Children of eight and up like machines they can build and then make behave differently. Toy shops and science-kit buyers want a motorized drumming robot kit: a small robot that beats a rhythm on the table in front of it. The child builds it, sets the rhythm by hand, sees it laid out on the toy, and hears it repeat. No phone or computer may be needed.

The robot strikes three separate places, so that a coaster, a sheet of foil or bare table can lie under each. Any of the three may sound on any beat, alone or together. Children will grab moving parts while it runs; the drive must survive that without damage. It is used indoors, on a level table.

The maker is a toy company with its own moulding, tool room, press shop, printing, packing and assembly lines. Its regular suppliers cover castings, turned and formed metal, springs, motors, electronics, textiles and card.

| Item | Target or limit |
|---|---|
| Volume | 100,000 kits a year |
| Space taken while running | 230 mm long, 150 mm wide, 105 mm high |
| Mass with cells | 200 g at most |
| Rhythm | 8 beats, then repeats |
| Tempo, fresh cells | at least 90 beats a minute |
| Stroke of each blow | at least 35 mm |
| Distance between struck places | at least 50 mm |
| Changing a beat | by hand, 20 N at most |
| Supply | AAA cells (IEC R03, 10.5 x 44.5 mm), 3 V, 0.5 W |
| Held while running | drive gives way before the motor stalls |
| Building at home | one small screwdriver; no liquid glue, no solder |
| Battery safety | EN IEC 62115, including a battery-door screw that stays with its door |

## Design

**What the rhythm asks of the drive**

Eight beats at three places make 24 positions that a child must see and change. With eight steps to a turn, 90 beats a minute means at least 11.3 rpm. There is also an upper limit, because a blow must land before the next one is wound up. The drive therefore has to be slow, and its speed has to sit in a narrow band.

**Storing and striking the beat**

| Choice | Taken | Turned down, and why |
|---|---|---|
| Rhythm store | Cylinder with eight rows of three peg seats | Flat disc with three rings of pegs. For its inner ring to match the 37.8 mm peg radius, the outer ring lies at 37.8 + 2 x 8.2 = 54.2 mm. That is 108 mm across, over the height limit. |
| | | Board with three solenoids. It needs 24 switches to show the rhythm, and 0.5 W shared by three coils. |
| Blow | Beater falls by its own weight | Return spring. One as strong as the weight doubles the lifting load, and free fall already takes only 0.09 s. |
| Beater layout | Outer two fanned by 24.5° | Parallel beaters. They would land one track apart, 8.2 mm, and the balls are 16.2 mm across. |
| Reduction | Worm and two spur stages | Spurs only. Four stages of 9:37 give 286:1, so 406:1 needs a fifth. |
| Overload | Slip clutch | Solid drive. A stalled motor overloads the last gear teeth (worked below). |

**Beaters: 42 mm of fall**

Each beater is a 4.4 mm rod on a cross pin 37.6 mm above the table. The ball's centre is 85.6 mm ahead of the pin and the tail runs 40.3 mm behind it. At rest the ball lies on the table and the arm slopes 20.2° down. A peg presses the tail down until the arm stands about 8.3° above level. The ball rises 85.6 x (sin 20.2° + sin 8.3°) = 42 mm.

The outer pivots stand 23.2 mm to each side. With the fan, the outer balls land 56.5 mm to the side of the middle one and 11 mm further back, so the struck places are 57.5 mm apart.

The pins drop into open forks, and ribs in the beater cover keep them down. The child needs no tool to hang a beater.

**Cylinder speed**

A peg carries a tail through about 32° of the 45° between rows. The ball then has 13° in which to land. I allow 0.14 s for this, since pivot friction slows the fall. The limit is 13 / (6 x 0.14) = 15.5 rpm.

At 5,200 rpm of the motor, the ratio must lie between 335 and 462. A worm on 24 teeth followed by two 9:37 stages gives 24 x 37² / 9² = 406. The cylinder makes 12.8 rpm, or 103 beats a minute, and the ball has 0.17 s.

**Torque, and a child's hand**

- Need: a beater weighs about 3.5 g and pulls about 1.7 mN m at its pin. Through the tail and a peg that is 1.7 x 37.8 / 40.3 = 1.6 mN m at the cylinder. Three at once ask 5 mN m, or about 7 with friction.
- Supply: a 130-size 3 V motor gives 0.5 mN m. At 35% efficiency, 0.5 x 406 x 0.35 = 71 mN m.
- Stalled: 2 mN m becomes 284 mN m. On the clutch gear's 9.25 mm pitch radius that is 31 N. On a 3 mm face, module 0.5 and a form factor of 0.3, the tooth sees 68 MPa, about the yield of the acetal pinion and above that of the PA6 clutch gear once it is moist.

So the clutch must slip well above 7 and well below 284 mN m. Six 45° cones on the gear sit in dimples of the spindle's disc, on a 4.6 mm radius. A spring of about 4.5 N/mm is pressed 1.1 mm when seated (4.9 N) and 1.7 mm on the cones' tips (7.6 N). With friction of 0.26, it slips at 7.6 x 4.6 x 1.26 / 0.74 = 60 mN m. I expect 47 when oiled and 79 when dry. At 79 mN m the tooth load is 8.5 N, or 19 MPa.

**Gearbox as a leg**

The motor stands upright in a column, which plugs into a sunken seat in the base. The worm turns the drive through a right angle, and the gears run rearward to the cylinder. Two shells, parted across the gear axles, hold the motor by its bosses. Two 2 mm axles sit in blind bosses, so they need no clips. A round bulge at the rear clears the clutch gear.

The cylinder plugs onto the spindle's 4.6 mm hexagon and runs on a 4 mm stub at its other end. The stub's support keys under the deck and takes one screw.

**Pegs that a child can move**

Each peg stands in a channel 2.4 mm wide. Only two small beads touch the walls, with 0.05 mm of interference each. I estimate 6 to 8 N to push a peg in or out. Low dividers give each channel three seats. They stand on alternate walls, so the mould needs no slides for them. The kit has 24 pegs, enough for every seat.

**Cells, switch and leads**

Two AAA cells lie crosswise under the raised step. The door hooks in by two tabs and closes with one screw. The screw's 1.7 mm neck turns in a 1.9 mm lip that its 2.3 mm thread cannot fall through. The slide switch is staked to a plate, which is cemented in and covers the soldered tags.

The motor leads leave by a hole in the column's foot. Each meets its battery lead in a brass eyelet, where a springy cap wedges the bare strands. The child therefore joins the wires without solder.

**Pieces and processes**

At this volume, moulding suits every plastic piece.

| Pieces | Material | Process and what it asks |
|---|---|---|
| Base, beater cover, switch plate, cylinder | ABS, red | Moulded; drafted walls, and a slide for the cover's grooved front |
| Gearbox shells, support, battery cover, head halves | ABS, black | Moulded; shells drawn along the gear axes |
| Beaters, ball halves, pegs | ABS, lime | Moulded; balls in two hollow halves to avoid a thick core |
| Worm, large gear, clutch spindle | Acetal | Moulded; gates off the thrust faces |
| Small gear, clutch gear | PA6 | Moulded; each mesh pairs PA6 with acetal |
| Wire caps | PP | Moulded |
| Clutch pin | C10C steel, nickel plated | Cold headed, then knurled |
| Clutch spring, cell springs | Spring steel | Coiled |
| Bridge and end contacts | Brass C260, nickel plated | Stamped in a progressive die |

Bought: motor, two 2 x 20 axles, eight 2.3 x 8 screws, the captive screw, switch, eyelets, 20 mm self-adhesive eyes and cells.

**Who builds what**

The factory presses on the worm, assembles the clutch, cements the head and balls, and fits contacts, switch plate and eyelets. The child then:

1. lays motor, clutch, axles and gears in one shell and closes it with three screws;
2. fixes the gearbox from below with two screws and joins the leads;
3. pushes the pegs into the cylinder, plugs it on and screws down its support;
4. hangs the beaters and screws on their cover;
5. plugs on the head, sticks on the eyes, fits the cells and screws down their door.

The gearbox comes apart again by the same screws. The switch does not, because its plate is cemented.

**Check against the brief**

| Target | Verdict |
|---|---|
| 100,000 a year | Not shown yet: the processes suit it, but 24 pegs a kit alone make 2.4 million a year. Cavities, cycle times and assembly hours must be worked out before release |
| 230 x 150 x 105 mm | Met: 203 x 134 x 93 mm, with arms level and pegs at the rear |
| 200 g | Estimated at 165 g; to be weighed |
| 8 beats, three places | Met: eight rows of three seats |
| 90 beats a minute | Met: 103 at 5,200 rpm |
| 35 mm stroke | Met: 42 mm |
| 50 mm apart | Met: 57.5 mm, and about 53 mm with all side play |
| Beat changed with 20 N | To be tested; 6 to 8 N expected |
| AAA cells, 3 V, 0.5 W | Cells and voltage met: two in series, with 10.8 mm for each and 49.6 mm between the end walls. Power to be tested: about 0.16 A x 3 V = 0.48 W with the clutch slipping at 60 mN m. Missed with a dry clutch: 79 mN m draws about 0.19 A, or 0.57 W, so the clutch needs oil or a softer spring |
| Gives way before stall | To be tested: 47 to 79 against 284 mN m |
| One screwdriver, no glue or solder | Met: nine cross-head screws |
| EN IEC 62115 | Captive screw provided; the toy is to be tested |

Trade-offs, accepted except where stated:

- A peg fit 0.1 mm tighter would need about 12 to 16 N.
- A dry clutch slips above the motor's rated torque, so the motor slows before it lets go. The power it then draws is not accepted, and stays open until oil or spring is settled.
- With all play taken up, the spur gears' contact ratio falls to about 1.1.
- One beater's tail then passes the gearbox with only about 0.8 mm.
- The tempo falls as the cells run down.

design.py (build123d, millimetres) builds the pieces and their assembly, and ends with product, the parts list, where each made piece names the folder of its shop programs. Its other words: bodies: what moves as one, the first standing still; joins: how the copies of a body hold; joints: a tree, each at 0 in the pose drawn; holds_by: the pair that keeps a setting, or hand, or load; stops: copies that meet at the end of a range; couples: gears, screws, belts and cables; followers: pushed along until they touch; cables: drawn only; order: each copy with the way it comes from, and how far; show: about six seconds of the product at work; yearly: how many are made in a year; spec: the ratings, loads, sizes and flows of such a product; drives: what moves each axis; tools: tool points with their payload. Part 1 of 2:

FILE: design.py
"""A motor turns a peg cylinder, whose pegs lift three beaters and let them fall."""
from functools import cache
from math import acos, asin, cos, degrees, pi, radians, sin, tan

from build123d import *


CUT = Mode.SUBTRACT
DRAFT, RIB_DRAFT = 1, 0.6
RIB_T, ROOT_R, LEAD_IN = 1.2, 0.5, 0.3
PLAY = 0.2                      # on the diameter of the moulded running and slip fits
GRIP, GRIP_L = 0.05, 3          # interference under a knurl, bead or rib, and the length that a seat has without draft
CRUSH_D, CRUSH_RIBS = 0.8, 3    # round ribs that keep a fit within a hand's force

# Thread-forming screw 2.3 x 8
SCREW_D, SCREW_L, SCREW_HEAD_D, SCREW_HEAD_H = 2.3, 8, 4.4, 1.9
PILOT_D, CLEAR_D, WELL_D, BOSS_D, WIDE_BOSS_D = 1.8, 2.5, 5.2, 4.8, 5.4
# The battery cover's screw is captive, as EN IEC 62115 asks: its neck turns in a lip that is narrower than its thread
CAPTIVE_L, CAPTIVE_NECK_D, CAPTIVE_NECK_L, CAPTIVE_POINT, SCREW_PITCH = 10, 1.7, 5.2, 0.6, 1
KEEPER_D, KEEPER_T, THREAD_ROOM_D = 1.9, 0.6, 2.8

# Base: y = 0 is the front of the plinth
BASE_WALL, BASE_L, DECK_Z = 2, 99, 13
UNDER_DECK = DECK_Z - BASE_WALL
PLINTH_W, PLINTH_D, PLINTH_R = 80, 32, 4
REAR_W, WAIST_Y = 62, 41
NOTCH_W, NOTCH_D = 14.5, 4
WINDOW_W, WINDOW_Y = 21.6, (50, 91)
STEP_W, STEP_Y, STEP_Z, STEP_R = 70.4, (4, 31.3), 27.2, 2
ROOF_Z = STEP_Z - BASE_WALL
ROOM_X, ROOM_Y = STEP_W / 2 - BASE_WALL, (STEP_Y[0] + BASE_WALL, STEP_Y[1] - BASE_WALL)
LEDGE_Y, LEDGE_Z, REBATE_Y, REBATE_Z = 2, 16, 3.5, 14.8
SEAT_RIM_Z, SEAT_WALL, SEAT_PLAY, SEAT_PAD_Z = 14.4, 1.7, 0.15, 4.8
POST_AT, POST_Z = [(-13.5, 26), (13.5, 26)], 41
FORK_GAP, FORK_T, FORK_L, FORK_Z, FENCE_Z = 4.6, 1.7, 7.6, 39.6, 31.5

# Battery bay for two IEC R03 (AAA) cells, 10.5 x 44.5 at most; the springs end within the minus pole's flat, 4.3 across at least
CELL_D, CELL_L, CELL_ROOM = 10.3, 44.3, 10.8
BAY_X, BAY_L, CELL_Y, CELL_Z = -8, 49.6, (12.2, 23.1), 19.6
BAY_ENDS = (BAY_X - BAY_L / 2, BAY_X + BAY_L / 2)
BAY_MID_Y = sum(CELL_Y) / 2
SADDLE_PITCH, GUIDE_Z, GUIDE_LAP, GUIDE_RAMP, END_WALL = 28, 17, 1.2, 1.5, 1.4
SADDLE_X = (BAY_X - SADDLE_PITCH / 2, BAY_X + SADDLE_PITCH / 2)
DOOR_X, DOOR_T, DOOR_EAR_D, DOOR_SCREW_Y, DOOR_RECESS, DOOR_BOSS_Z = (-27, 26), 2, 13, 36.5, 0.5, 21.6
DOOR_SCREW_Z = UNDER_DECK - DOOR_T + DOOR_RECESS
TAB_W, TAB_PITCH, TAB_Y, TAB_T = 5.6, 22.8, 1.2, 1.4
CONTACT_T, CONTACT_W, CONTACT_H, CONTACT_R, CONTACT_SLOT = 0.4, 9.4, 10, 0.4, 0.5
BARB, BARB_GRIP, DIMPLE_D, DIMPLE_H = 0.3, 0.2, 2, 0.6
BRIDGE_W = CELL_Y[1] - CELL_Y[0] + CONTACT_W
TAG_W, TAG_L, TAG_DROP, TAG_R, TAG_HOLE = 3, 5, 0.4, 2, 1.2             # the wide bend leads the front cell's pip onto the plate
RAMP_W, RAMP_L, RAMP_DROP, RAMP_R, RAMP_ANGLE = 5, 2.8, 0.6, 0.5, 35    # leads the rear cell's pip onto the bridge
CELL_SPRING_D, CELL_SPRING_WIRE, CELL_SPRING_COILS, CELL_SPRING_FREE = 4.2, 0.4, 4, 6.9
CELL_SPRING_L = BAY_L - 2 * CONTACT_T - DIMPLE_H - CELL_L

# Slide switch SS-12F15 on its plate beside the battery cover
SWITCH_AT, SWITCH_W, SWITCH_L, SWITCH_H = (26.5, 17.5, UNDER_DECK), 5.8, 11.6, 5
KNOB, KNOB_H, SWITCH_TRAVEL, SWITCH_PIN_PITCH, SWITCH_PIN_H = 3, 5, 3, 3, 3
LUG_L, LUG_T, LUG_PITCH, STUD_D, STUD_L, STUD_HEAD_D, STUD_HEAD_H = 19.5, 0.4, 15, 2, 3, 3.2, 1.3
PLATE_X, PLATE_Y, PLATE_LIP_H, BARRIER_H = (BAY_ENDS[1] + END_WALL, STEP_W / 2), (2.6, STEP_Y[1]), 1.5, 4
LEAD_NOTCH_X, LEAD_NOTCH_Y = 21.4, 27.3

# Wire sockets under the base
SOCKET_AT, SOCKET_D, SOCKET_Z = [(7, 38.5), (19, 38.5)], 7.4, 6.5
EYELET_D, EYELET_BORE, EYELET_L, EYELET_FLANGE_D, EYELET_T = 4, 3.4, 3, 6, 0.3
EYELET_BARB_D, EYELET_BARB_L, EYELET_BARBS = 4.2, 0.7, (1, 2)
CAP_D, CAP_H, CAP_LOBES, CAP_FLUTE_R, CAP_PIN_L, CAP_GAP = 8, 3.2, 8, 0.9, 5, 0.9
CAP_PIN_D, CAP_PIN_WALL, CAP_TAPER_L = 3.3, 0.7, 1      # leaves 0.05 all round for strands of 0.13
WIRE_D = 1

# Beater cover
HOOD_W, HOOD_Y, HOOD_Z, HOOD_WALL, HOOD_R, HOOD_DRAFT = 69, (4.9, 30.8), 47.3, 1.7, 2.8, 2
FACE_LEAN, FACE_WALL = 4.5, 2.1
SLOT_W, OUTER_SLOT_W, OUTER_SLOT_X, SLOT_TOP = 5.2, 6.2, 29.8, 43.2
GROOVE_W, GROOVE_D, GROOVE_X, GROOVE_TOP = 2.4, 1, (8, 14.8, 21.6), 42.6

# Beaters: the pivot is the origin
PIVOT_Z, MIDDLE_PIVOT_Y, OUTER_PIVOT, FAN = 37.6, 17.3, (23.2, 20.8), 24.5
ROD_D, ARM_L, TAIL_L, PIN_D, PIN_L = 4.4, 85.6, 40.3, 4, 9.6
BALL_D, BALL_WALL, COLLAR_D, COLLAR_END, NECK_D, BEAD_D = 16.2, 2.4, 6, 14.8, 4, 4.8
REST = degrees(asin((PIVOT_Z - BALL_D / 2) / ARM_L))    # below level, ball on the table
LIFTED, TOP_LIFTS = 8.3, (11.5, 16, 11.5)               # above level: on its peg; at the top of its slot
PIVOTS = [(-OUTER_PIVOT[0], OUTER_PIVOT[1], -FAN), (0, MIDDLE_PIVOT_Y, 0), (*OUTER_PIVOT, FAN)]

# Gearbox: u runs rearward from its front, v up from its foot, s outward from the seam
GEARBOX_AT = (24.9, 47.5, 7)
SHELL_WALL, SHELL_D, BOX_L, BOX_H = 1.5, 11.8, 49.5, 63.5
SHELL_IN = SHELL_D - SHELL_WALL
BROW_U, BROW_V, SHOULDER_U, SHOULDER_V, BELLY_V, TAIL_V = 10, 55.7, 19, 39.7, 30.5, 36.2
COLUMN_L, COLUMN_R, COLUMN_FLAT = 24.2, 11.6, 8.3
BOX_EDGE_R, BOX_CORNER_R, BULGE_R, BULGE_D = 1.5, 1.9, 11.7, 8.5
RELIEF_U = 5                    # the output shell's front corner is set back this far, parallel to the left beater's tail
FLOOR_V, FOOT_U, WIRE_HOLE = (3.2, 4.6), (5, 18.7), (4.4, 3.4)
FEET, WIRE_HOLE_U = [(0, u) for u in FOOT_U], sum(FOOT_U) / 2
CASE_SCREWS = [(15, 57.9), (24, 36.6), (7.2, 7.9)]
CASE_SCREW_S, CASE_BOSS_S, HOUSING_D = 5.5, 4, 7.6
PANEL_U, GRILLE_U, GRILLE_V, GRILLE_BARS = 36.4, (39.5, 46.8), (39.5, 57), 19
LOUVRE_U, LOUVRE_V, LOUVRE_BARS, DUMMY_SCREW, DUMMY_D = (2.4, 7.6), (48.6, 53.4), 4, (4.8, 44.4), 4.4

# 130 motor: can 20.1 x 15.1 x 25, bosses 6.15 and 10, shaft 2
MOTOR_D, MOTOR_FLATS, MOTOR_L, MOTOR_NOSE, MOTOR_TAIL = 20.1, 15.1, 25, (6.15, 1.7), (10, 2.3)
MOTOR_U, MOTOR_V, SHAFT_D, SHAFT_L, BRUSH_BLOCK = 10.4, 39.5, 2, 10, (8.5, 1.4, 4.8)
KNURL_D, KNURL_L, KNURL_RIDGES = 2.15, 5, 12

# A peg carries a tail through 32 of the 45 degrees between rows, and the ball then needs 0.14 s to land: above 16 turns a
# minute the next peg would catch the tail first. So the cylinder makes 13 turns, 103 beats a minute.
# Gear train, module 0.5: worm 1 : 24, 9 : 37, 9 : 37
MOTOR_RPM = 5200
MODULE, PRESSURE, BACKLASH, SHIFT = 0.5, 20, 0.1, 0.4
WORM_PITCH_D, WORM_L, WORM_V, LEAD = 5, 9.5, 42, pi * MODULE
SMALL_TEETH, LARGE_TEETH, CLUTCH_TEETH, PINION_TEETH = 24, 37, 37, 9
RATIO = SMALL_TEETH * LARGE_TEETH * CLUTCH_TEETH / PINION_TEETH ** 2
WORM_PLAY, TRAIN_RISE, AXIS_V = 0.1, 10, 47.2
# The teeth push the axles apart by their play, 0.15 at most; with the centres set a little close, they keep a contact ratio over 1.1
TRAIN_PLAY, SET_CLOSE = 0.1, 0.05
SPUR_CENTRES = MODULE * (LARGE_TEETH + PINION_TEETH) / 2 - SET_CLOSE
SMALL_AT = (MOTOR_U + (WORM_PITCH_D + MODULE * SMALL_TEETH) / 2 + WORM_PLAY, AXIS_V)
LARGE_AT = (SMALL_AT[0] + SPUR_CENTRES * cos(radians(TRAIN_RISE)), AXIS_V + SPUR_CENTRES * sin(radians(TRAIN_RISE)))
OUTPUT_AT = (2 * LARGE_AT[0] - SMALL_AT[0], AXIS_V)
SMALL_WHEEL_S, SMALL_PINION_S = (-1.25, 1.25), (1.25, 5.6)
LARGE_WHEEL_S, LARGE_PINION_S, LARGE_HUB_S = (2.5, 5), (-3, 2.5), 5.6
AXLE_D, AXLE_L, AXLE_BOSS_D, END_PLAY = 2, 20, 4.4, 0.2
GEAR_BORE, AXLE_SEAT_D, AXLE_SEAT_S = AXLE_D + TRAIN_PLAY, 2.05, 10.3

# Slip clutch: a spring presses the gear's ring of cones into the spindle's disc; on their tips it gives 7.6 N, and lets go near 60 mN m
CLUTCH_GEAR_S, DISC_D, DISC_T, JOURNAL_D, HEX_AF, HEX_L = (-2.5, 0.5), 13, 2.2, 7.5, 4.6, 7.5
CONES, CONE_RING_R, CONE_D, CONE_H = 6, 4.6, 2.2, 0.6
CLUTCH_BORE = AXLE_D + PLAY     # passes over the pin's knurl and slides freely; the cones centre the gear
CLUTCH_PIN_S, STOP_D, STOP_S = (-8.5, 10.2), 3.6, (5.6, 7.8)
CLUTCH_SPRING_D, CLUTCH_SPRING_WIRE, CLUTCH_SPRING_COILS, CLUTCH_SPRING_FREE = 3.1, 0.45, 5, 6.2

# Peg cylinder and its support
AXIS_Y, AXIS_Z = GEARBOX_AT[1] + OUTPUT_AT[0], GEARBOX_AT[2] + AXIS_V
DRUM_L, RIM_R, RIM_T, WEB_T, SPOKE_T, HUB_D = 24.8, 25.4, 1.8, 1.8, 1.4, 8
ROWS, CHANNEL_R, CHANNEL_FLOOR_R, CHANNEL_W, CHANNEL_WALL = 8, 29, 24, 2.4, 1.2
PEG_W, PEG_L, PEG_T, PEG_R, PEG_LEAD, PEG_FOOT_W, TRACK_PITCH = 7.6, 13.8, 2.3, 1.8, 2, 6.8, 8.2
SEAT_W, DIVIDER_H, SHUT_OFF = PEG_FOOT_W + PLAY, 1.2, 3      # two dividers and two end lips give each channel three seats
PEG_BEAD_AT, PEG_BEAD_W, PEG_BEAD_L = 4.3, 1.2, 2            # springs the walls' free edges by GRIP: 6 to 8 N push a peg in or out
DRUM_TURN = 31                  # the fourth row stands this far ahead of the top
# Tracks right, middle, left, in the order in which the rows strike; the kit's 13 spare pegs are left out
PROGRAM = [(0, 1, 1), (1, 0, 0), (0, 1, 0), (0, 1, 1), (0, 1, 0), (1, 0, 0), (0, 1, 0), (1, 1, 0)]
SUPPORT_X, SUPPORT_T, SUPPORT_W, SUPPORT_TOP_W, SUPPORT_OVER = -12.8, 2, 18, 14, 4
SUPPORT_FOOT_L, SUPPORT_SCREW_L, GUSSET_H, GUSSET_Y, STUB_D, STUB_L = 15, 12.4, 23, 6, 4, 4
THRUST_D, THRUST_T = 7, 0.2     # the hub bears here, so that rim and pegs stay clear of the upright
KEY_NECK, KEY_BAR, KEY_L, KEY_BACK, KEY_SLIDE = 8, 13, 3, 2.2, 4

# Head: x across, y up from its middle, z out from the seam between its halves
HEAD_AT, HEAD_WALL = (0, 19.8, 59.9), 1.6
EYE_X, EYE_BOX_W, EYE_BOX_H, EYE_BOX_D, EYE_D, EYE_RECESS = 24.4, 24.8, 25.2, 11.5, 20, 0.5
DECK_TOP, DECK_D = 11, 9.5
RIVET_D, RIVET_PITCH, RIVET_H = 3.7, 19.3, 0.9
EAR_X, EAR_R, CUP_R, EAR_FLATTEN = (35, 45.5, 49.4, 53.6), 14.8, 11.6, 0.8
EAR_GROOVE_X, EAR_GROOVE_W, EAR_GROOVE_L = 41.2, 2.4, 24
BAND_X, BAND_T, BAND_D, BAND_R = 42.6, 4.2, 3.2, 12.5
PAD_L, PAD_TOP, PAD_H, PAD_D, PAD_R = 53.6, 33.5, 8.2, 5.4, 185
HEAD_PINS, HEAD_PIN_D, HEAD_PIN_L = [(-45, 0), (-7, 0), (7, 0), (45, 0)], 2.2, 2.8
NECK_AF, NECK_L, NECK_BOSS_D = 5.5, 4, 9.4      # bears 1.2 N m of twist
CASSETTE_W, CASSETTE_Y, CASSETTE_FRAME, CASSETTE_H = 18.4, (2.8, 7.8), 1.25, 1
PANEL_X, PANEL_Y, TRIM_DEPTH = (5.8, 10.6), (-11, 1.3), 0.6
VENT_W, VENT_H, VENT_TOP, VENT_PITCH, VENTS = 9, 1.7, 0.2, 2.6, 3
BUTTON_D, BUTTON_H, BUTTON_X, BUTTON_Y = 3.3, 1.3, 3.1, -8.1
PUPIL_D, PUPIL_DROP, EYE_H, BLISTER_T = 12.3, 3, 2.8, 0.7


def rect(x0, x1, y0, y1, r=0):
    """Sketch: a rectangle between its sides, with corners of radius r."""
    with BuildSketch() as sketch:
        with Locations(((x0 + x1) / 2, (y0 + y1) / 2)):
            Rectangle(abs(x1 - x0), abs(y1 - y0))
        if r:
            fillet(sketch.vertices(), r)
    return sketch.sketch


def discs(d, *centres):
    """Sketch: circles of one diameter."""
    with BuildSketch() as sketch:
        with Locations(*(centres or [(0, 0)])):
            Circle(d / 2)
    return sketch.sketch


def outline(*corners):
    """Sketch: a polygon through corners (x, y), or (x, y, radius) for a round one."""
    points = [c[:2] for c in corners]
    clockwise = sum(a[0] * b[1] - b[0] * a[1] for a, b in zip(points, points[1:] + points[:1])) < 0
    with BuildSketch() as sketch:
        Polygon(*(points[::-1] if clockwise else points), align=None)
        for x, y, *radius in corners:
            if any(radius):
                fillet(sketch.vertices().sort_by_distance((x, y, 0))[0], radius[0])
    return sketch.sketch


def symmetric(*corners):
    """Sketch: a polygon from the corners of its +x half."""
    return outline(*corners, *[(-c[0], *c[1:]) for c in corners[::-1]])


def hexagon(across_flats):
    with BuildSketch() as sketch:
        RegularPolygon(across_flats / 2, 6, major_radius=False)
    return sketch.sketch


def crush_ribs(radius):
    """Sketch: round ribs, evenly spaced on a circle, the first on +y."""
    with BuildSketch() as sketch:
        with PolarLocations(radius, CRUSH_RIBS, start_angle=90):
            Circle(CRUSH_D / 2)
    return sketch.sketch


def arch(x, width, bottom, top):
    """Sketch: an upright slot with a round top."""
    return outline((x - width / 2, bottom), (x + width / 2, bottom), (x + width / 2, top, 0.45 * width), (x - width / 2, top, 0.45 * width))


def inset(sketch, by):
    with BuildSketch() as smaller:
        add(sketch)
        offset(amount=-by, kind=Kind.INTERSECTION)
    return smaller.sketch


def pull(sketch, start, end, taper=0, mode=Mode.ADD, on=Plane.XY):
    """Feature: extrudes a sketch between two levels over a plane; it narrows toward the end by the draft angle."""
    plane = on.offset(start)
    way = plane.z_dir * (1 if end > start else -1)
    features = []
    for face in sketch.faces():
        with BuildPart() as feature:
            extrude(plane * face, abs(end - start), dir=way)
            if taper:
                sides = [f for f in feature.faces() if abs(f.normal_at().dot(way)) < 0.5]
                draft(sides, Plane(plane.origin, z_dir=way), taper)
        features.append(feature.part)
    add(features, mode=mode)


def lead_in(d, level, inward, *centres):
    """Feature: a chamfer at the mouth of bores that run from a level, up (1) or down (-1)."""
    pull(discs(d + 2 * LEAD_IN, *centres), level, level + inward * 1.4 * LEAD_IN, 45, CUT)


def rim(part, level, axis=Axis.Z):
    """The edges of a part that lie at one level."""
    k = [Axis.X, Axis.Y, Axis.Z].index(axis)
    return [e for e in part.edges() if all(abs(tuple(e @ t)[k] - level) < 1e-4 for t in (0, 0.4, 1))]


def slope(length, angle=DRAFT):
    return length * tan(radians(angle))


ACROSS = Plane.YZ               # sketches in y and z, levels along x
FRONT = Plane.XZ                # sketches in x and z, levels along -y


def column_plan(grow=0):
    """Sketch: the gearbox column seen from above, round over the motor and flat behind it."""
    with BuildSketch() as plan:
        with Locations((0, MOTOR_U)):
            Circle(COLUMN_R + grow)
        add(rect(-2 * COLUMN_R, 2 * COLUMN_R, -grow, COLUMN_L), mode=Mode.INTERSECT)
        add(rect(-COLUMN_FLAT - grow, COLUMN_FLAT + grow, MOTOR_U, COLUMN_L + grow))
    return plan.sketch


def base_plan():
    half, rear, notch = PLINTH_W / 2, REAR_W / 2, NOTCH_W / 2
    return symmetric((half, 0, PLINTH_R), (half, PLINTH_D, 2.5), (rear, WAIST_Y, 1), (rear, BASE_L, 2.5), (notch, BASE_L), (notch, BASE_L - NOTCH_D))


def pivot_plane(pivot):
    """Level, under a beater's pivot: x along its pin, y along its tail."""
    return Plane(Pos(*pivot[:2]) * Rot(0, 0, pivot[2]))


def fork_plane(pivot):
    """Upright, along a beater: x along its tail, y up, levels along its pin."""
    flat = pivot_plane(pivot)
    return Plane(flat.origin, x_dir=flat.y_dir, z_dir=flat.x_dir)


def make_base():
    seat = Plane(origin=(*GEARBOX_AT[:2], 0))
    seat_z = GEARBOX_AT[2]
    step = rect(-STEP_W / 2, STEP_W / 2, *STEP_Y, STEP_R)
    door_screw, support_screw = (BAY_X, DOOR_SCREW_Y), (SUPPORT_X - SUPPORT_SCREW_L, AXIS_Y)
    with BuildPart() as deck:
        pull(base_plan(), 0, DECK_Z, 1.5 * DRAFT)
        fillet(rim(deck, DECK_Z), 0.6)
    with BuildPart() as platform:
        pull(step, DECK_Z - 0.5, STEP_Z, DRAFT)
        fillet(rim(platform, STEP_Z), 0.4)
    with BuildPart() as ledge:
        pull(rect(-STEP_W / 2 + 0.8, STEP_W / 2 - 0.8, LEDGE_Y, ROOM_Y[0], 1.5), DECK_Z - 0.5, LEDGE_Z, 2 * DRAFT)
        fillet(rim(ledge, LEDGE_Z), 0.9)
        for side in (-1, 1):
            x = BAY_X + side * TAB_PITCH / 2
            pull(rect(x - TAB_W / 2 - 0.3, x + TAB_W / 2 + 0.3, 0, 2 * ROOM_Y[0]), DECK_Z - 0.6, LEDGE_Z + 1, -2 * DRAFT, CUT)
    with BuildPart() as hollow:
        pull(inset(base_plan(), BASE_WALL), 0, UNDER_DECK, 1.5 * DRAFT)
        pull(column_plan(SEAT_PLAY + 0.1), 0, seat_z - SEAT_WALL, DRAFT, on=seat)
    with BuildPart() as bay:
        pull(rect(-ROOM_X, ROOM_X, *ROOM_Y, 1), UNDER_DECK, ROOF_Z, DRAFT)
        fillet(rim(bay, ROOF_Z), ROOT_R)
    with BuildPart() as pocket:
        pull(column_plan(SEAT_PLAY), seat_z, SEAT_RIM_Z, -DRAFT, on=seat)
        reach = 2 * COLUMN_R
        vee = outline((0, seat_z), (reach, seat_z + slope(reach)), (reach, STEP_Z), (-reach, STEP_Z), (-reach, seat_z + slope(reach)))
        pull(Pos(GEARBOX_AT[0], 0) * vee, 0, -BASE_L, mode=Mode.INTERSECT, on=FRONT)
    with BuildPart() as base:
        add([deck.part, platform.part, ledge.part])
        pull(column_plan(SEAT_WALL + 0.4), 0, SEAT_RIM_Z, DRAFT, on=seat)
        add(hollow.part, mode=CUT)
        add(bay.part, mode=CUT)
        pull(rect(-ROOM_X + 1, ROOM_X - 1, REBATE_Y, ROOM_Y[0] + 1), UNDER_DECK, REBATE_Z, DRAFT, CUT)
        pull(rect(-WINDOW_W / 2, WINDOW_W / 2, *WINDOW_Y, 1), UNDER_DECK, DECK_Z, mode=CUT)

        # Sunken seat of the gearbox, with two screw pads and the hole for the motor leads.
        # Its floor rises to both sides with the draft of the shells, so that the column stands on its whole rim
        pull(column_plan(SEAT_WALL), seat_z - SEAT_WALL, UNDER_DECK + 0.5, -RIB_DRAFT, on=seat)
        add(pocket.part, mode=CUT)
        pull(discs(BOSS_D, *FEET), seat_z, seat_z + 1, mode=CUT, on=seat)
        pull(discs(WIDE_BOSS_D, *FEET), seat_z - 1, SEAT_PAD_Z, DRAFT, on=seat)
        pull(discs(CLEAR_D, *FEET), 0, seat_z, mode=CUT, on=seat)
        pull(rect(-WIRE_HOLE[1] / 2, WIRE_HOLE[1] / 2, WIRE_HOLE_U - WIRE_HOLE[0] / 2, WIRE_HOLE_U + WIRE_HOLE[0] / 2, 0.6), 0, seat_z + 1, mode=CUT, on=seat)

        # Keyhole and screw boss of the support
        key = SUPPORT_X - KEY_BACK
        neck, bar = KEY_NECK / 2 + 0.1, KEY_BAR / 2 + 0.4
        wide, back = key - KEY_SLIDE + 0.3, key - KEY_SLIDE - KEY_L - 0.3
        pull(outline((key + 0.1, AXIS_Y - neck), (key + 0.1, AXIS_Y + neck), (wide, AXIS_Y + neck), (wide, AXIS_Y + bar), (back, AXIS_Y + bar),
                     (back, AXIS_Y - bar), (wide, AXIS_Y - bar), (wide, AXIS_Y - neck)), UNDER_DECK, DECK_Z, mode=CUT)
        pull(discs(BOSS_D, support_screw), UNDER_DECK, DECK_Z - SCREW_L + 1, DRAFT)
        pull(discs(PILOT_D, support_screw), DECK_Z, 0, RIB_DRAFT, CUT)
        lead_in(PILOT_D, DECK_Z, -1, support_screw)

        # Battery bay: end walls with room for the tags and the ramp, saddles, and contact guides whose ends lead a cell in
        bay_y, top = (ROOM_Y[0] - 0.5, ROOM_Y[1] + 0.5), CELL_Z + CONTACT_H / 2
        flare = slope(top - GRIP_L - UNDER_DECK, RIB_DRAFT)
        pull(rect(BAY_ENDS[1] + flare, BAY_ENDS[1] + END_WALL, *bay_y), UNDER_DECK, ROOF_Z + 0.5, -RIB_DRAFT)
        pull(rect(-ROOM_X - 0.5, BAY_ENDS[0] - flare, *bay_y), UNDER_DECK, ROOF_Z + 0.5, -RIB_DRAFT)
        for y in CELL_Y:
            pull(rect(BAY_ENDS[1] - 1, BAY_ENDS[1] + 3, y - TAG_W / 2 - PLAY, y + TAG_W / 2 + PLAY), UNDER_DECK, CELL_Z - CONTACT_H / 2 + 0.6, DRAFT, CUT)
        knee = CELL_Z - CONTACT_H / 2 - RAMP_DROP + 0.3
        back = BAY_ENDS[0] - slope(knee - UNDER_DECK - 0.6, RAMP_ANGLE)
        relief = outline((BAY_ENDS[0], knee), (BAY_ENDS[0], UNDER_DECK), (back, UNDER_DECK), (back, UNDER_DECK + 0.6))
        pull(relief, -CELL_Y[1] - RAMP_W / 2 - 0.3, -CELL_Y[1] + RAMP_W / 2 + 0.3, mode=CUT, on=FRONT)
        with BuildPart(mode=Mode.PRIVATE) as saddles:
            for x in SADDLE_X:
                pull(rect(x - RIB_T / 2, x + RIB_T / 2, *bay_y), CELL_Z + 2, ROOF_Z + 0.5, -RIB_DRAFT)
            pull(discs(CELL_ROOM, *[(y, CELL_Z) for y in CELL_Y]), *BAY_ENDS, mode=CUT, on=ACROSS)
        add(saddles.part)
        for end, way, plates in ((BAY_ENDS[0], 1, [(BAY_MID_Y, BRIDGE_W)]), (BAY_ENDS[1], -1, [(y, CONTACT_W) for y in CELL_Y])):
            lip = (end - way * 0.5, end + way * (CONTACT_SLOT + 0.95))
            pull(rect(*lip, *bay_y), top - GRIP_L + 1.4, ROOF_Z + 0.5)
            with BuildPart(mode=Mode.PRIVATE) as guides:
                for y, width in plates:
                    for side in (-1, 1):
                        pull(rect(*lip, y + side * (width / 2 - GUIDE_LAP), y + side * (width / 2 + (0.8 if side * (y - BAY_MID_Y) < 0 else 2))), GUIDE_Z, ROOF_Z + 0.5, -RIB_DRAFT)
                toe = end + way * (CONTACT_SLOT + 0.4)
                pull(outline((toe, GUIDE_Z), (toe + way, GUIDE_Z), (toe + way, GUIDE_Z + GUIDE_RAMP)), 0, -PLINTH_D, mode=CUT, on=FRONT)
            add(guides.part)
            for y, width in plates:
                slot = rect(end, end + way * CONTACT_SLOT, y - (width - BARB_GRIP) / 2, y + (width - BARB_GRIP) / 2)
                pull(slot, top - GRIP_L, top, mode=CUT)
                pull(slot, top - GRIP_L, GUIDE_Z, -RIB_DRAFT, CUT)

        # Boss of the door screw: the thread runs clear of the pilot before it meets the cover's lip
        pilot_z = DOOR_SCREW_Z + CAPTIVE_NECK_L + PLAY
        pull(discs(WIDE_BOSS_D, door_screw), DECK_Z, DOOR_BOSS_Z, DRAFT)
        pull(discs(THREAD_ROOM_D, door_screw), UNDER_DECK, pilot_z, RIB_DRAFT, CUT)
        pull(discs(PILOT_D, door_screw), pilot_z, DOOR_BOSS_Z - 1.4, RIB_DRAFT, CUT)
        lead_in(PILOT_D, pilot_z, 1, door_screw)

        # Wire sockets, with seats for the barbed eyelets
        pull(discs(SOCKET_D, *SOCKET_AT), SOCKET_Z, UNDER_DECK + 0.5, -DRAFT)
        pull(discs(EYELET_D, *SOCKET_AT), SOCKET_Z, SOCKET_Z + GRIP_L, mode=CUT)
        pull(discs(EYELET_D, *SOCKET_AT), SOCKET_Z + GRIP_L, UNDER_DECK, DRAFT, CUT)
        lead_in(EYELET_D, SOCKET_Z, 1, *SOCKET_AT)

        # Forks for the beaters' pins, the low fence that ties them, and the posts of the cover
        for pivot in PIVOTS:
            with BuildPart(mode=Mode.PRIVATE) as fork:
                for side in (-1, 1):
                    pull(rect(side * FORK_GAP / 2, side * (FORK_GAP / 2 + FORK_T), -FORK_L / 2, FORK_L / 2), STEP_Z, FORK_Z, RIB_DRAFT, on=pivot_plane(pivot))
                r = (PIN_D + PLAY) / 2
                with BuildSketch(mode=Mode.PRIVATE) as cradle:
                    with Locations((0, PIVOT_Z)):
                        Circle(r)
                    add(symmetric((r, PIVOT_Z), (r + 0.05, FORK_Z - 2 * LEAD_IN), (r + LEAD_IN, FORK_Z)))
                pull(cradle.sketch, -PIN_L, PIN_L, mode=CUT, on=fork_plane(pivot))
            add(fork.part)
        front = [pivot_plane(p).from_local_coords((side * (FORK_GAP + FORK_T) / 2, -FORK_L / 2 + 0.3)) for p in PIVOTS[1:] for side in (-1, 1)][1:]
        back = [pivot_plane(p).from_local_coords((side * (FORK_GAP + FORK_T) / 2, -FORK_L / 2 + 1.6)) for p in PIVOTS[1:] for side in (-1, 1)][1:]
        for side in (-1, 1):
            pull(outline((-side, front[0].Y), *[(side * p.X, p.Y) for p in front + back[::-1]], (-side, back[0].Y)), STEP_Z, FENCE_Z, RIB_DRAFT)
        pull(discs(BOSS_D, *POST_AT), POST_Z, STEP_Z, -RIB_DRAFT)
        pull(discs(PILOT_D, *POST_AT), POST_Z, POST_Z - SCREW_L + 0.5, RIB_DRAFT, CUT)
        lead_in(PILOT_D, POST_Z, -1, *POST_AT)
        pull(discs(BOSS_D - 2.2, *POST_AT), ROOF_Z, POST_Z - SCREW_L - 0.7, DRAFT, CUT)
    return base.part


HOOD_FACE = Plane((0, HOOD_Y[0], STEP_Z), x_dir=(1, 0, 0), z_dir=(0, -1, slope(1, FACE_LEAN)))


def hood_slots():
    """The three openings for the rods."""
    tall = SLOT_TOP - STEP_Z
    with BuildPart() as slots:
        for x, width in ((-OUTER_SLOT_X, OUTER_SLOT_W), (0, SLOT_W), (OUTER_SLOT_X, OUTER_SLOT_W)):
            mouth, r = width / 2 + slope(tall, RIB_DRAFT), ROD_D / 2
            pull(outline((x - mouth, -1), (x + mouth, -1), (x + width / 2, tall, r), (x - width / 2, tall, r)), 1, -FACE_WALL - 0.1, on=HOOD_FACE)
    return slots.part


def make_beater_cover():
    half = HOOD_W / 2
    with BuildPart() as room:
        pull(rect(-half + HOOD_WALL, half - HOOD_WALL, HOOD_Y[0], HOOD_Y[1] + 5), STEP_Z, HOOD_Z - HOOD_WALL, HOOD_DRAFT)
        split(bisect_by=HOOD_FACE.offset(-FACE_WALL), keep=Keep.BOTTOM)
        fillet(room.edges().filter_by(Axis.Y).group_by(Axis.Z)[-1], HOOD_R - HOOD_WALL)
    with BuildPart() as cover:
        pull(rect(-half, half, HOOD_Y[0] - 1, HOOD_Y[1]), STEP_Z, HOOD_Z, HOOD_DRAFT)
        split(bisect_by=HOOD_FACE, keep=Keep.BOTTOM)
        fillet(cover.edges().filter_by(Axis.Y).group_by(Axis.Z)[-1], HOOD_R)
        fillet([e for e in cover.faces().sort_by(Axis.Y)[0].edges() if e.center().Z > STEP_Z + 1], 0.6)
        add(room.part, mode=CUT)

        # Three openings, the outer two eased at the back for the slanting rods, and blind grooves between them
        add(hood_slots(), mode=CUT)
        for side in (-1, 1):
            jamb = side * (OUTER_SLOT_X - OUTER_SLOT_W / 2)
            ease = outline((jamb - side * 1.2, -1), (jamb + side, -1), (jamb + side, SLOT_TOP - STEP_Z - 1), (jamb - side * 0.9, SLOT_TOP - STEP_Z - 1))
            pull(ease, -GROOVE_D - 0.1, -FACE_WALL - 0.1, mode=CUT, on=HOOD_FACE)
            for x in GROOVE_X:
                pull(arch(side * x, GROOVE_W, -1, GROOVE_TOP - STEP_Z), 1, -GROOVE_D, mode=CUT, on=HOOD_FACE)

        # Ribs that keep the pins in their forks
        for pivot in PIVOTS:
            for side in (-1, 1):
                pull(rect(side * (PIN_L / 2 - 0.5 - RIB_T), side * (PIN_L / 2 - 0.5), -FORK_L / 3, FORK_L / 3), FORK_Z + 0.3, HOOD_Z - 1, -RIB_DRAFT, on=pivot_plane(pivot))

        # Screw wells, and the hexagon socket for the head, whose three ribs hold it with 30 to 40 N
        pull(discs(WELL_D + 2.2, *POST_AT), POST_Z, HOOD_Z - 1, -DRAFT)
        pull(discs(WELL_D - 0.2, *POST_AT), POST_Z + HOOD_WALL, HOOD_Z, -DRAFT, CUT)
        pull(discs(CLEAR_D, *POST_AT), POST_Z, HOOD_Z, mode=CUT)
        socket = Plane(origin=(0, HEAD_AT[1], 0))
        pull(discs(NECK_BOSS_D), HOOD_Z - NECK_L, HOOD_Z - 1, -DRAFT, on=socket)
        pull(hexagon(NECK_AF + PLAY / 2), HOOD_Z - NECK_L, HOOD_Z, mode=CUT, on=socket)
        pull(crush_ribs(NECK_AF / 2 - GRIP + CRUSH_D / 2), HOOD_Z - NECK_L, HOOD_Z - NECK_L + GRIP_L, on=socket)
        pull(hexagon(NECK_AF + PLAY / 2 + 2 * LEAD_IN), HOOD_Z, HOOD_Z - 1.4 * LEAD_IN, 45, CUT, socket)
    return cover.part


def make_battery_cover():
    under, front = UNDER_DECK - DOOR_T, REBATE_Y + 0.2
    with BuildPart() as door:
        pull(rect(*DOOR_X, front, STEP_Y[1], 1), under, UNDER_DECK)
        pull(arch(0, DOOR_EAR_D, STEP_Y[1] - 1, DOOR_SCREW_Y + DOOR_EAR_D / 2), under, UNDER_DECK)
        # Recess for the screw's head, and the lip that keeps the screw
        screw = (0, DOOR_SCREW_Y)
        pull(discs(WELL_D, screw), under, DOOR_SCREW_Z, mode=CUT)
        pull(discs(KEEPER_D, screw), under, UNDER_DECK, mode=CUT)
        pull(discs(CLEAR_D, screw), DOOR_SCREW_Z + KEEPER_T, UNDER_DECK, mode=CUT)
        # Two tabs hook over the ledge of the plinth
        for x in (-TAB_PITCH / 2, TAB_PITCH / 2):
            toe = DECK_Z + PLAY
            hook = outline((front, UNDER_DECK), (front + 1.6, UNDER_DECK), (front + 1.5, toe + TAB_T), (TAB_Y, toe + TAB_T, 0.6), (TAB_Y, toe, 0.3), (front, toe))
            pull(hook, x - TAB_W / 2, x + TAB_W / 2, on=ACROSS)
        # Ribs that keep the cells in their saddles
        for x in SADDLE_X:
            pull(rect(x - BAY_X - RIB_T / 2, x - BAY_X + RIB_T / 2, CELL_Y[0] - 3, CELL_Y[1] + 2), UNDER_DECK, CELL_Z - CELL_ROOM / 2, DRAFT)
    return door.part


def make_switch_plate(staked=True):
    """Carries the switch, and shuts the room of the battery tags for good; the two leads leave by its notch."""
    (x0, x1), (y0, y1), (x, y, z) = PLATE_X, PLATE_Y, SWITCH_AT
    studs, gap = [(x, y + side * LUG_PITCH / 2) for side in (-1, 1)], PLAY / 2
    with BuildPart() as plate:
        pull(outline((x0, y0, 1), (x1, y0, 1), (x1, y1, 1), (LEAD_NOTCH_X, y1, 0.5), (LEAD_NOTCH_X, LEAD_NOTCH_Y, 0.5), (x0, LEAD_NOTCH_Y, 0.5)), z, z - DOOR_T, DRAFT)
        w, l = KNOB / 2 + PLAY, (KNOB + SWITCH_TRAVEL) / 2 + PLAY
        pull(rect(x - w, x + w, y - l, y + l, 0.2), z, z - DOOR_T, -DRAFT, CUT)
        # Three lips locate it in the base, and a barrier stands between the plus and the minus tag
        for lip in (rect(x - 3, x + 3, REBATE_Y + gap, REBATE_Y + gap + RIB_T), rect(x - 3, x + 3, ROOM_Y[1] - gap - RIB_T, ROOM_Y[1] - gap),
                    rect(ROOM_X - gap - RIB_T, ROOM_X - gap, *CELL_Y)):
            pull(lip, z, z + PLATE_LIP_H, 10)
        pull(rect(x0 + gap, x - SWITCH_W / 2 - PLAY, BAY_MID_Y - RIB_T / 2, BAY_MID_Y + RIB_T / 2), z, z + BARRIER_H, DRAFT)
        # Two studs are staked over the switch's lugs
        pull(discs(STUD_D, *studs), z, z + LUG_T + (0 if staked else STUD_L), RIB_DRAFT)
        if staked:
            pull(discs(STUD_HEAD_D, *studs), z + LUG_T, z + LUG_T + STUD_HEAD_H, 10)
    return plate.part


def box_outline(r=0):
    """Sketch: the gear case above the column; r rounds its outer corners."""
    return outline((0, SHOULDER_V), (SHOULDER_U, SHOULDER_V), (SHOULDER_U, BELLY_V), (BOX_L, TAIL_V, r), (BOX_L, BOX_H, r), (BROW_U, BOX_H, r), (BROW_U, BROW_V), (0, BROW_V, r))


UPRIGHT = Plane((0, 0, 0), x_dir=(0, 0, 1), z_dir=(0, 1, 0))      # in a shell: sketches in s and u, levels along v
TAIL_RELIEF = Plane((RELIEF_U, 0, -SHELL_D), x_dir=(0, 1, 0), z_dir=(slope(1, FAN), 0, 1))      # faces into the output shell


@cache
def gearbox_half(way):
    """What both shells share: walls, floor and the motor's shelves. way is 1 for the outer shell, -1 for the other."""
    with BuildPart() as box:
        pull(box_outline(BOX_CORNER_R), 0, way * SHELL_D, DRAFT)
        fillet([e for e in rim(box, way * SHELL_D) if e.center().Y > SHOULDER_V + 1 or e.center().X > SHOULDER_U + 1], BOX_EDGE_R)
        if way < 0:
            split(bisect_by=TAIL_RELIEF)
    with BuildPart() as box_room:
        pull(inset(box_outline(), SHELL_WALL), 0, way * SHELL_IN, DRAFT)
        if way < 0:
            split(bisect_by=TAIL_RELIEF.offset(SHELL_WALL))
        fillet([e for e in box_room.edges() if abs(e.center().Z) > 1], ROOT_R)
    with BuildPart() as column:
        pull(rect(0, COLUMN_L, 0, SHOULDER_V + 1), 0, way * SHELL_D, DRAFT)
        pull(column_plan(), -1, BOX_H, mode=Mode.INTERSECT, on=UPRIGHT)
    with BuildPart() as column_room:
        pull(rect(SHELL_WALL, COLUMN_L - SHELL_WALL, -2, SHOULDER_V + 3), 0, way * SHELL_D, DRAFT)
        pull(column_plan(-1.4), -3, BOX_H, mode=Mode.INTERSECT, on=UPRIGHT)
        pull(rect(0, COLUMN_L, *FLOOR_V), 0, way * SHELL_D, -RIB_DRAFT, CUT)
    with BuildPart() as shelves:
        rear, nose = MOTOR_V - MOTOR_L - 0.2, MOTOR_V + 0.2
        girth = MOTOR_V - MOTOR_L / 2
        for v, t, seated_d in ((rear - RIB_T, RIB_T, MOTOR_FLATS), (girth - RIB_T / 2, RIB_T, MOTOR_FLATS), (nose, MOTOR_NOSE[1], MOTOR_NOSE[0])):
            pull(rect(1, MOTOR_U + seated_d / 2 + 1.6, v, v + t), way * 0.1, way * SHELL_D, -RIB_DRAFT)
        pull(column_plan(-0.7), 0, BOX_H, mode=Mode.INTERSECT, on=UPRIGHT)
        pull(discs(MOTOR_TAIL[0] + 0.1, (0, MOTOR_U)), rear - 2, rear + 1, mode=CUT, on=UPRIGHT)
        pull(discs(MOTOR_NOSE[0] + 0.1, (0, MOTOR_U)), nose - 1, nose + 2, mode=CUT, on=UPRIGHT)
        with BuildPart(mode=Mode.PRIVATE) as can:
            pull(rect(MOTOR_U - MOTOR_FLATS / 2 - 0.15, MOTOR_U + MOTOR_FLATS / 2 + 0.15, girth - 2, girth + 2), 0, way * SHELL_D, RIB_DRAFT)
            pull(discs(MOTOR_D + 1, (0, MOTOR_U)), girth - 3, girth + 3, mode=Mode.INTERSECT, on=UPRIGHT)
        add(can.part, mode=CUT)
    with BuildPart() as shell:
        add([box.part, column.part])
        pull(discs(2 * BULGE_R, OUTPUT_AT), 0, way * BULGE_D, DRAFT)
        add(box_room.part, mode=CUT)
        pull(discs(2 * (BULGE_R - SHELL_WALL), OUTPUT_AT), 0, way * (BULGE_D - SHELL_WALL), DRAFT, CUT)
        add(column_room.part, mode=CUT)
        add(shelves.part)
        pull(rect(WIRE_HOLE_U - WIRE_HOLE[0] / 2, WIRE_HOLE_U + WIRE_HOLE[0] / 2, 1, FLOOR_V[1] + 1), 0, way * WIRE_HOLE[1] / 2, mode=CUT)
    return shell.part


def mid_wall():
    """The room of the gearbox up to the middle of its walls, where posts and wells end."""
    with BuildPart() as room:
        pull(inset(box_outline(BOX_CORNER_R), 0.8), 0.9 - SHELL_D, SHELL_D - 0.9)
        pull(column_plan(-0.6), 1, SHOULDER_V, on=UPRIGHT)
    return room.part


def make_output_shell():
    back = -SHELL_IN - 0.3
    with BuildPart() as shell:
        add(gearbox_half(-1))
        # Screw posts, axle bosses and the spindle's bearing
        with BuildPart(mode=Mode.PRIVATE) as posts:
            pull(discs(BOSS_D - 0.3, *CASE_SCREWS), CASE_BOSS_S, back, -RIB_DRAFT)
            add(mid_wall(), mode=Mode.INTERSECT)
        add(posts.part)
        pull(discs(PILOT_D, *CASE_SCREWS), CASE_BOSS_S, -SHELL_IN + 1.5, RIB_DRAFT, CUT)
        lead_in(PILOT_D, CASE_BOSS_S, -1, *CASE_SCREWS)
        for at, face in ((SMALL_AT, SMALL_WHEEL_S[0]), (LARGE_AT, LARGE_PINION_S[0])):
            pull(discs(AXLE_BOSS_D, at), face - END_PLAY, back, -RIB_DRAFT)
            pull(discs(AXLE_SEAT_D, at), -AXLE_SEAT_S, face, -RIB_DRAFT, CUT)
            lead_in(AXLE_D + 0.1, face - END_PLAY, -1, at)
        pull(discs(JOURNAL_D + 3.2, OUTPUT_AT), CLUTCH_GEAR_S[0] - DISC_T - END_PLAY, back, -DRAFT)
        pull(discs(JOURNAL_D + TRAIN_PLAY, OUTPUT_AT), CLUTCH_GEAR_S[0] - DISC_T, -SHELL_D, RIB_DRAFT, CUT)
        lead_in(JOURNAL_D + TRAIN_PLAY, CLUTCH_GEAR_S[0] - DISC_T - END_PLAY, -1, OUTPUT_AT)
        # Two feet on the seam take the screws from the base
        pull(discs(BOSS_D, *FEET), FLOOR_V[1], 0, DRAFT, on=UPRIGHT)
        pull(discs(PILOT_D, *FEET), 0, FLOOR_V[1] + 0.1, mode=CUT, on=UPRIGHT)
    return shell.part


def make_outer_shell():
    back = SHELL_IN + 0.3
    with BuildPart() as shell:
        add(gearbox_half(1))
        pull(discs(BOSS_D + 0.3, *FEET), 1, FLOOR_V[1] + 1, mode=CUT, on=UPRIGHT)
        # Screw wells, each run into the nearest wall, with a socket that takes the other shell's post
        with BuildPart(mode=Mode.PRIVATE) as housings:
            for (u, v), wall_v in zip(CASE_SCREWS, (BOX_H - 1, BELLY_V + 2.1, FLOOR_V[1] - 0.7)):
                r, way = HOUSING_D / 2, 1 if wall_v > v else -1
                pull(outline((u - r, wall_v), (u - r, v - way * r, r - 0.1), (u + r, v - way * r, r - 0.1), (u + r, wall_v)), CASE_BOSS_S - 1, back, -RIB_DRAFT)
            add(mid_wall(), mode=Mode.INTERSECT)
        add(housings.part)
        pull(discs(WELL_D, *CASE_SCREWS), CASE_SCREW_S, SHELL_D, -RIB_DRAFT, CUT)
        pull(discs(BOSS_D - 0.1, *CASE_SCREWS), CASE_BOSS_S, CASE_BOSS_S - 1, -10, CUT)
        pull(discs(CLEAR_D, *CASE_SCREWS), 0, SHELL_D, mode=CUT)
        # Axle bosses and the bearing of the clutch pin
        for at, face in ((SMALL_AT, SMALL_PINION_S[1]), (LARGE_AT, LARGE_HUB_S)):
            pull(discs(AXLE_BOSS_D, at), face + END_PLAY, back, -RIB_DRAFT)
            pull(discs(AXLE_SEAT_D, at), AXLE_SEAT_S, face, -RIB_DRAFT, CUT)
            lead_in(AXLE_D + 0.1, face + END_PLAY, 1, at)
        pull(discs(BOSS_D, OUTPUT_AT), STOP_S[1] + END_PLAY, back, -DRAFT)
        pull(discs(GEAR_BORE, OUTPUT_AT), STOP_S[1], CLUTCH_PIN_S[1] + 2 * END_PLAY, mode=CUT)
        lead_in(GEAR_BORE, STOP_S[1] + END_PLAY, 1, OUTPUT_AT)
        # Moulded trim: a panel line, a grille, a louvre and a dummy screw
        pull(rect(PANEL_U - 0.6, PANEL_U + 0.6, TAIL_V, BOX_H - 2), SHELL_D, SHELL_D - 0.4, 20, CUT)
        for (u0, u1), (v0, v1), bars in ((GRILLE_U, GRILLE_V, GRILLE_BARS), (LOUVRE_U, LOUVRE_V, LOUVRE_BARS)):
            pitch = (v1 - v0) / (bars - 1)
            for k in range(bars):
                pull(rect(u0, u1, v0 + (k - 0.3) * pitch, v0 + (k + 0.3) * pitch), SHELL_D, SHELL_D + 0.3, 20)
        pull(discs(DUMMY_D, DUMMY_SCREW), SHELL_D, SHELL_D + 0.6, 15)
        pull(rect(-2.5, 2.5, -0.45, 0.45), SHELL_D + 0.1, SHELL_D + 1, mode=CUT, on=Plane(Pos(*DUMMY_SCREW) * Rot(0, 0, -45)))
    return shell.part


def gear_outline(teeth, shift=0, thinning=BACKLASH / 2):
    """Sketch: involute teeth, the first on +x."""
    pitch_r, alpha = MODULE * teeth / 2, radians(PRESSURE)
    base_r, root_r = pitch_r * cos(alpha), pitch_r - MODULE * (1.25 - shift)
    tip_r = pitch_r + MODULE * (1 + min(shift, shift / 2))
    thick = MODULE * (pi / 2 + 2 * shift * tan(alpha)) - thinning

    def half_angle(r):
        roll = acos(min(base_r / r, 1))
        return thick / (2 * pitch_r) + tan(alpha) - alpha - tan(roll) + roll

    def at(r, angle):
        return r * cos(angle), r * sin(angle)

    start = max(base_r, root_r)
    radii = (start, (start + tip_r) / 2, tip_r)
    with BuildSketch() as sketch:
        with BuildLine():
            for k in range(teeth):
                a, step = 2 * pi * k / teeth, 2 * pi / teeth
                for side in (-1, 1):
                    ThreePointArc(*[at(r, a + side * half_angle(r)) for r in radii])
                    if root_r < start:
                        Line(at(root_r, a + side * half_angle(start)), at(start, a + side * half_angle(start)))
                ThreePointArc(*[at(tip_r, a + t * half_angle(tip_r)) for t in (-1, 0, 1)])
                ThreePointArc(at(root_r, a + half_angle(start)), at(root_r, a + step / 2), at(root_r, a + step - half_angle(start)))
        make_face()
    return sketch.sketch

def make_worm():
    tip_r, root_r = WORM_PITCH_D / 2 + MODULE, WORM_PITCH_D / 2 - 1.2 * MODULE

    def gap(r):
        return LEAD / 4 + BACKLASH / 2 + slope(r - WORM_PITCH_D / 2, PRESSURE)

    with BuildPart() as groove:
        with BuildSketch(Plane.XZ):
            Polygon((root_r, -gap(root_r)), (tip_r + 0.1, -gap(tip_r + 0.1)), (tip_r + 0.1, gap(tip_r + 0.1)), (root_r, gap(root_r)), align=None)
        with BuildLine():
            Helix(LEAD, LEAD, WORM_PITCH_D / 2)
        sweep(is_frenet=True)
    with BuildPart() as worm:
        with Locations(Rot(0, 0, 100)):
            Cylinder(tip_r, WORM_L, align=(Align.CENTER, Align.CENTER, Align.MIN))
        # A gap faces the wheel at the height of its axle
        first = (AXIS_V - WORM_V) % LEAD - 2 * LEAD
        for k in range(round(WORM_L / LEAD) + 3):
            add(groove.part.moved(Pos(0, 0, first + k * LEAD)), mode=CUT)
        pull(discs(SHAFT_D - GRIP), 0, WORM_L, mode=CUT)
    return worm.part


def make_small_gear():
    with BuildPart() as gear:
        pull(gear_outline(SMALL_TEETH), *SMALL_WHEEL_S)
        pull(Rot(0, 0, TRAIN_RISE) * gear_outline(PINION_TEETH, SHIFT), *SMALL_PINION_S)
        pull(discs(GEAR_BORE), SMALL_WHEEL_S[0], SMALL_PINION_S[1], mode=CUT)
        lead_in(GEAR_BORE, SMALL_WHEEL_S[0], 1)
    return gear.part


def make_large_gear():
    with BuildPart() as gear:
        pull(Rot(0, 0, 180 + TRAIN_RISE + 180 / LARGE_TEETH) * gear_outline(LARGE_TEETH, -SHIFT), *LARGE_WHEEL_S)
        pull(Rot(0, 0, -TRAIN_RISE) * gear_outline(PINION_TEETH, SHIFT), *LARGE_PINION_S)
        pull(discs(AXLE_BOSS_D), LARGE_WHEEL_S[1], LARGE_HUB_S, 5)
        pull(discs(GEAR_BORE), LARGE_PINION_S[0], LARGE_HUB_S, mode=CUT)
        lead_in(GEAR_BORE, LARGE_PINION_S[0], 1)
    return gear.part


def cone_ring(d):
    return discs(d, *[(CONE_RING_R * cos(2 * pi * k / CONES), CONE_RING_R * sin(2 * pi * k / CONES)) for k in range(CONES)])


def make_clutch_gear():
    face = CLUTCH_GEAR_S[0]
    with BuildPart() as gear:
        pull(Rot(0, 0, 90 + 180 / CLUTCH_TEETH - TRAIN_RISE - DRUM_TURN) * gear_outline(CLUTCH_TEETH, -SHIFT), *CLUTCH_GEAR_S)
        pull(cone_ring(CONE_D), face, face - CONE_H, 45)
        pull(discs(CLUTCH_BORE), *CLUTCH_GEAR_S, mode=CUT)
        lead_in(CLUTCH_BORE, face, 1)
    return gear.part


def make_clutch_spindle():
    face, shoulder = CLUTCH_GEAR_S[0], -SHELL_D - 0.5
    with BuildPart() as spindle:
        pull(hexagon(HEX_AF), shoulder, shoulder - HEX_L, RIB_DRAFT)
        chamfer(rim(spindle, shoulder - HEX_L), 0.4)
        pull(discs(JOURNAL_D), face - DISC_T, shoulder, RIB_DRAFT)
        pull(discs(DISC_D), face, face - DISC_T, DRAFT)
        pull(cone_ring(CONE_D + 0.05), face, face - CONE_H - 0.1, 45, CUT)
        # The pin is pressed down to a solid web, which sets the spring's preload
        pull(discs(AXLE_D - GRIP), face, CLUTCH_PIN_S[0], mode=CUT)
        pull(discs(AXLE_D + GRIP), CLUTCH_PIN_S[0] - RIB_T, shoulder - HEX_L, -RIB_DRAFT, CUT)
        lead_in(AXLE_D, face, -1)
    return spindle.part


def make_clutch_pin():
    """Headed with the collar that the spring bears on; its long end is knurled for the spindle."""
    r, collar = AXLE_D / 2, STOP_D / 2
    with BuildPart() as pin:
        with BuildSketch(Plane.XZ):
            add(outline((0, CLUTCH_PIN_S[0]), (r, CLUTCH_PIN_S[0], 0.2), (r, STOP_S[0], 0.1), (collar, STOP_S[0], 0.2),
                        (collar, STOP_S[1], 0.2), (r, STOP_S[1], 0.2), (r, CLUTCH_PIN_S[1], 0.2), (0, CLUTCH_PIN_S[1])))
        revolve()
    return pin.part


def make_spring(outer, wire, length):
    with BuildPart() as spring:
        pull(discs(outer), 0, length)
        pull(discs(outer - 2 * wire), 0, length, mode=CUT)
    return spring.part


def make_clutch_spring():
    return make_spring(CLUTCH_SPRING_D, CLUTCH_SPRING_WIRE, STOP_S[0] - CLUTCH_GEAR_S[1])


def make_cell_spring():
    return make_spring(CELL_SPRING_D, CELL_SPRING_WIRE, CELL_SPRING_L)


def channel_halves():
    """The slot of the channel on +x, as two wedges that draw out to opposite ends. It runs askew by the draft angle, so that
    its walls stay parallel and grip a peg alike in all three tracks; each wall carries one divider and one end lip"""
    half = DRUM_L / 2
    w, skew, cross = CHANNEL_W / 2, slope(half, RIB_DRAFT), slope(half, SHUT_OFF)
    inner, outer, lip = SEAT_W / 2, TRACK_PITCH - SEAT_W / 2, TRACK_PITCH + SEAT_W / 2

    def floor(z):
        return CHANNEL_FLOOR_R - slope(z + inner, RIB_DRAFT), z

    def crest(z):
        return CHANNEL_FLOOR_R + DIVIDER_H + slope(abs(z) - inner, SHUT_OFF), z

    with BuildPart() as behind_divider:
        pull(outline((-w + 3 * skew, -half), (-w + skew, half), (-cross, half), (cross, -half)), 0, CHANNEL_R, on=ACROSS)
        pull(outline(floor(outer), floor(half), crest(half), crest(outer)), -CHANNEL_W, CHANNEL_W, mode=Mode.INTERSECT, on=FRONT)
    with BuildPart() as wedge:
        pull(outline((w - skew, -half), (w + skew, half), (-cross, half), (cross, -half)), 0, CHANNEL_R + 0.5, on=ACROSS)
        pull(outline(floor(half), floor(-inner), crest(-inner), crest(-lip), (CHANNEL_R + 1, -lip), (CHANNEL_R + 1, half)), -CHANNEL_W, CHANNEL_W, mode=Mode.INTERSECT, on=FRONT)
        add(behind_divider.part)
    return wedge.part, wedge.part.rotate(Axis.X, 180)


def make_cylinder():
    half, wall = DRUM_L / 2, CHANNEL_W / 2 + CHANNEL_WALL
    with BuildPart() as channel:
        pull(rect(CHANNEL_FLOOR_R - CHANNEL_WALL - 0.2, CHANNEL_R, -wall, wall), 0, half, RIB_DRAFT)
    with BuildPart() as spoke:
        pull(rect(HUB_D / 2 - 1, CHANNEL_FLOOR_R - 0.5, -SPOKE_T / 2, SPOKE_T / 2), 0, half, RIB_DRAFT)
    with BuildPart() as drum:
        pull(discs(2 * RIM_R), 0, half, RIB_DRAFT)
        pull(discs(2 * (RIM_R - RIM_T) - 0.3), WEB_T / 2, half, -RIB_DRAFT, CUT)
        pull(discs(HUB_D), 0, half, RIB_DRAFT)
        with PolarLocations(0, ROWS // 2, start_angle=360 / ROWS):
            add(spoke.part)
        with PolarLocations(0, ROWS):
            add(channel.part)
        mirror(about=Plane.XY)
        with PolarLocations(0, ROWS):
            add(channel_halves(), mode=CUT)
        # Hexagon for the clutch spindle, bore for the support's stub
        pull(hexagon(HEX_AF + PLAY), half, WEB_T / 2, RIB_DRAFT, CUT)
        pull(discs(STUB_D + PLAY), -half, -WEB_T / 2, RIB_DRAFT, CUT)
        pull(hexagon(HEX_AF + PLAY + 2 * LEAD_IN), half, half - 1.4 * LEAD_IN, 45, CUT)
        lead_in(STUB_D + PLAY, -half, 1)
    return drum.part


def make_peg():
    """Lies flat: y runs from its foot to its tip. It slips into the channel, and only its two beads touch the walls."""
    t, foot, depth = PEG_T / 2, PEG_FOOT_W / 2, CHANNEL_R - CHANNEL_FLOOR_R
    face, crest = [(0, t - 0.5), (PEG_LEAD, t), (PEG_L, t, 0.4)], CHANNEL_W / 2 + GRIP
    with BuildPart() as peg:
        pull(symmetric((foot, 0, 0.6), (foot, depth), (PEG_W / 2, depth + 0.6), (PEG_W / 2, PEG_L, PEG_R)), -CHANNEL_W, CHANNEL_W)
        pull(outline(*face, *[(y, -z, *r) for y, z, *r in face[::-1]]), -PEG_W, PEG_W, mode=Mode.INTERSECT, on=ACROSS)
        bead = [(PEG_BEAD_AT - PEG_BEAD_W / 2, t), (PEG_BEAD_AT - 0.1, crest), (PEG_BEAD_AT + 0.1, crest), (PEG_BEAD_AT + PEG_BEAD_W / 2, t)]
        pull(outline(*bead, *[(y, -z) for y, z in bead[::-1]]), -PEG_BEAD_L / 2, PEG_BEAD_L / 2, on=ACROSS)
    return peg.part


def make_support():
    """x runs along the base, y up from the deck, z toward the cylinder from the upright's inner face."""
    height, half = AXIS_Z - DECK_Z, SUPPORT_W / 2
    top = height + SUPPORT_OVER
    with BuildPart() as stub:
        pull(discs(STUB_D, (0, height)), 0, STUB_L, RIB_DRAFT)
        chamfer(rim(stub, STUB_L), 0.4)
        pull(discs(THRUST_D, (0, height)), 0, THRUST_T, 10)
    with BuildPart() as support:
        pull(symmetric((half, 0), (half - slope(GUSSET_H / 2), GUSSET_H / 2), (SUPPORT_TOP_W / 2, top, 1)), 0, -SUPPORT_FOOT_L)
        profile = outline((0, 0), (top, 0), (top, -SUPPORT_T), (SUPPORT_T, -SUPPORT_T - slope(top, RIB_DRAFT)), (SUPPORT_T, -SUPPORT_FOOT_L), (0, -SUPPORT_FOOT_L))
        pull(profile, -half, half, mode=Mode.INTERSECT, on=ACROSS)
        add(stub.part)
        with BuildPart(mode=Mode.PRIVATE) as gussets:
            for side in (-1, 1):
                pull(rect(1, SUPPORT_FOOT_L, side * GUSSET_Y - 0.9, side * GUSSET_Y + 0.9), 1, GUSSET_H + 2, RIB_DRAFT, on=Plane((0, 0, 0), x_dir=(0, 0, -1), z_dir=(0, 1, 0)))
            pull(outline((0, 0), (GUSSET_H + 6, 0), (0, -SUPPORT_FOOT_L + 2.5)), -half, half, mode=Mode.INTERSECT, on=ACROSS)
        add(gussets.part)
        # Open slot for the screw, and the key that slides under the deck
        pull(arch(0, CLEAR_D, -SUPPORT_FOOT_L - 1, -SUPPORT_SCREW_L + CLEAR_D / 2), 1, -4, mode=CUT, on=FRONT)
        under = -BASE_WALL - PLAY
        key = symmetric((KEY_NECK / 2, 0.5), (KEY_NECK / 2, under), (KEY_BAR / 2, under), (KEY_BAR / 2, under - 1.6))
        pull(key, -KEY_BACK, -KEY_BACK - KEY_L)
    return support.part
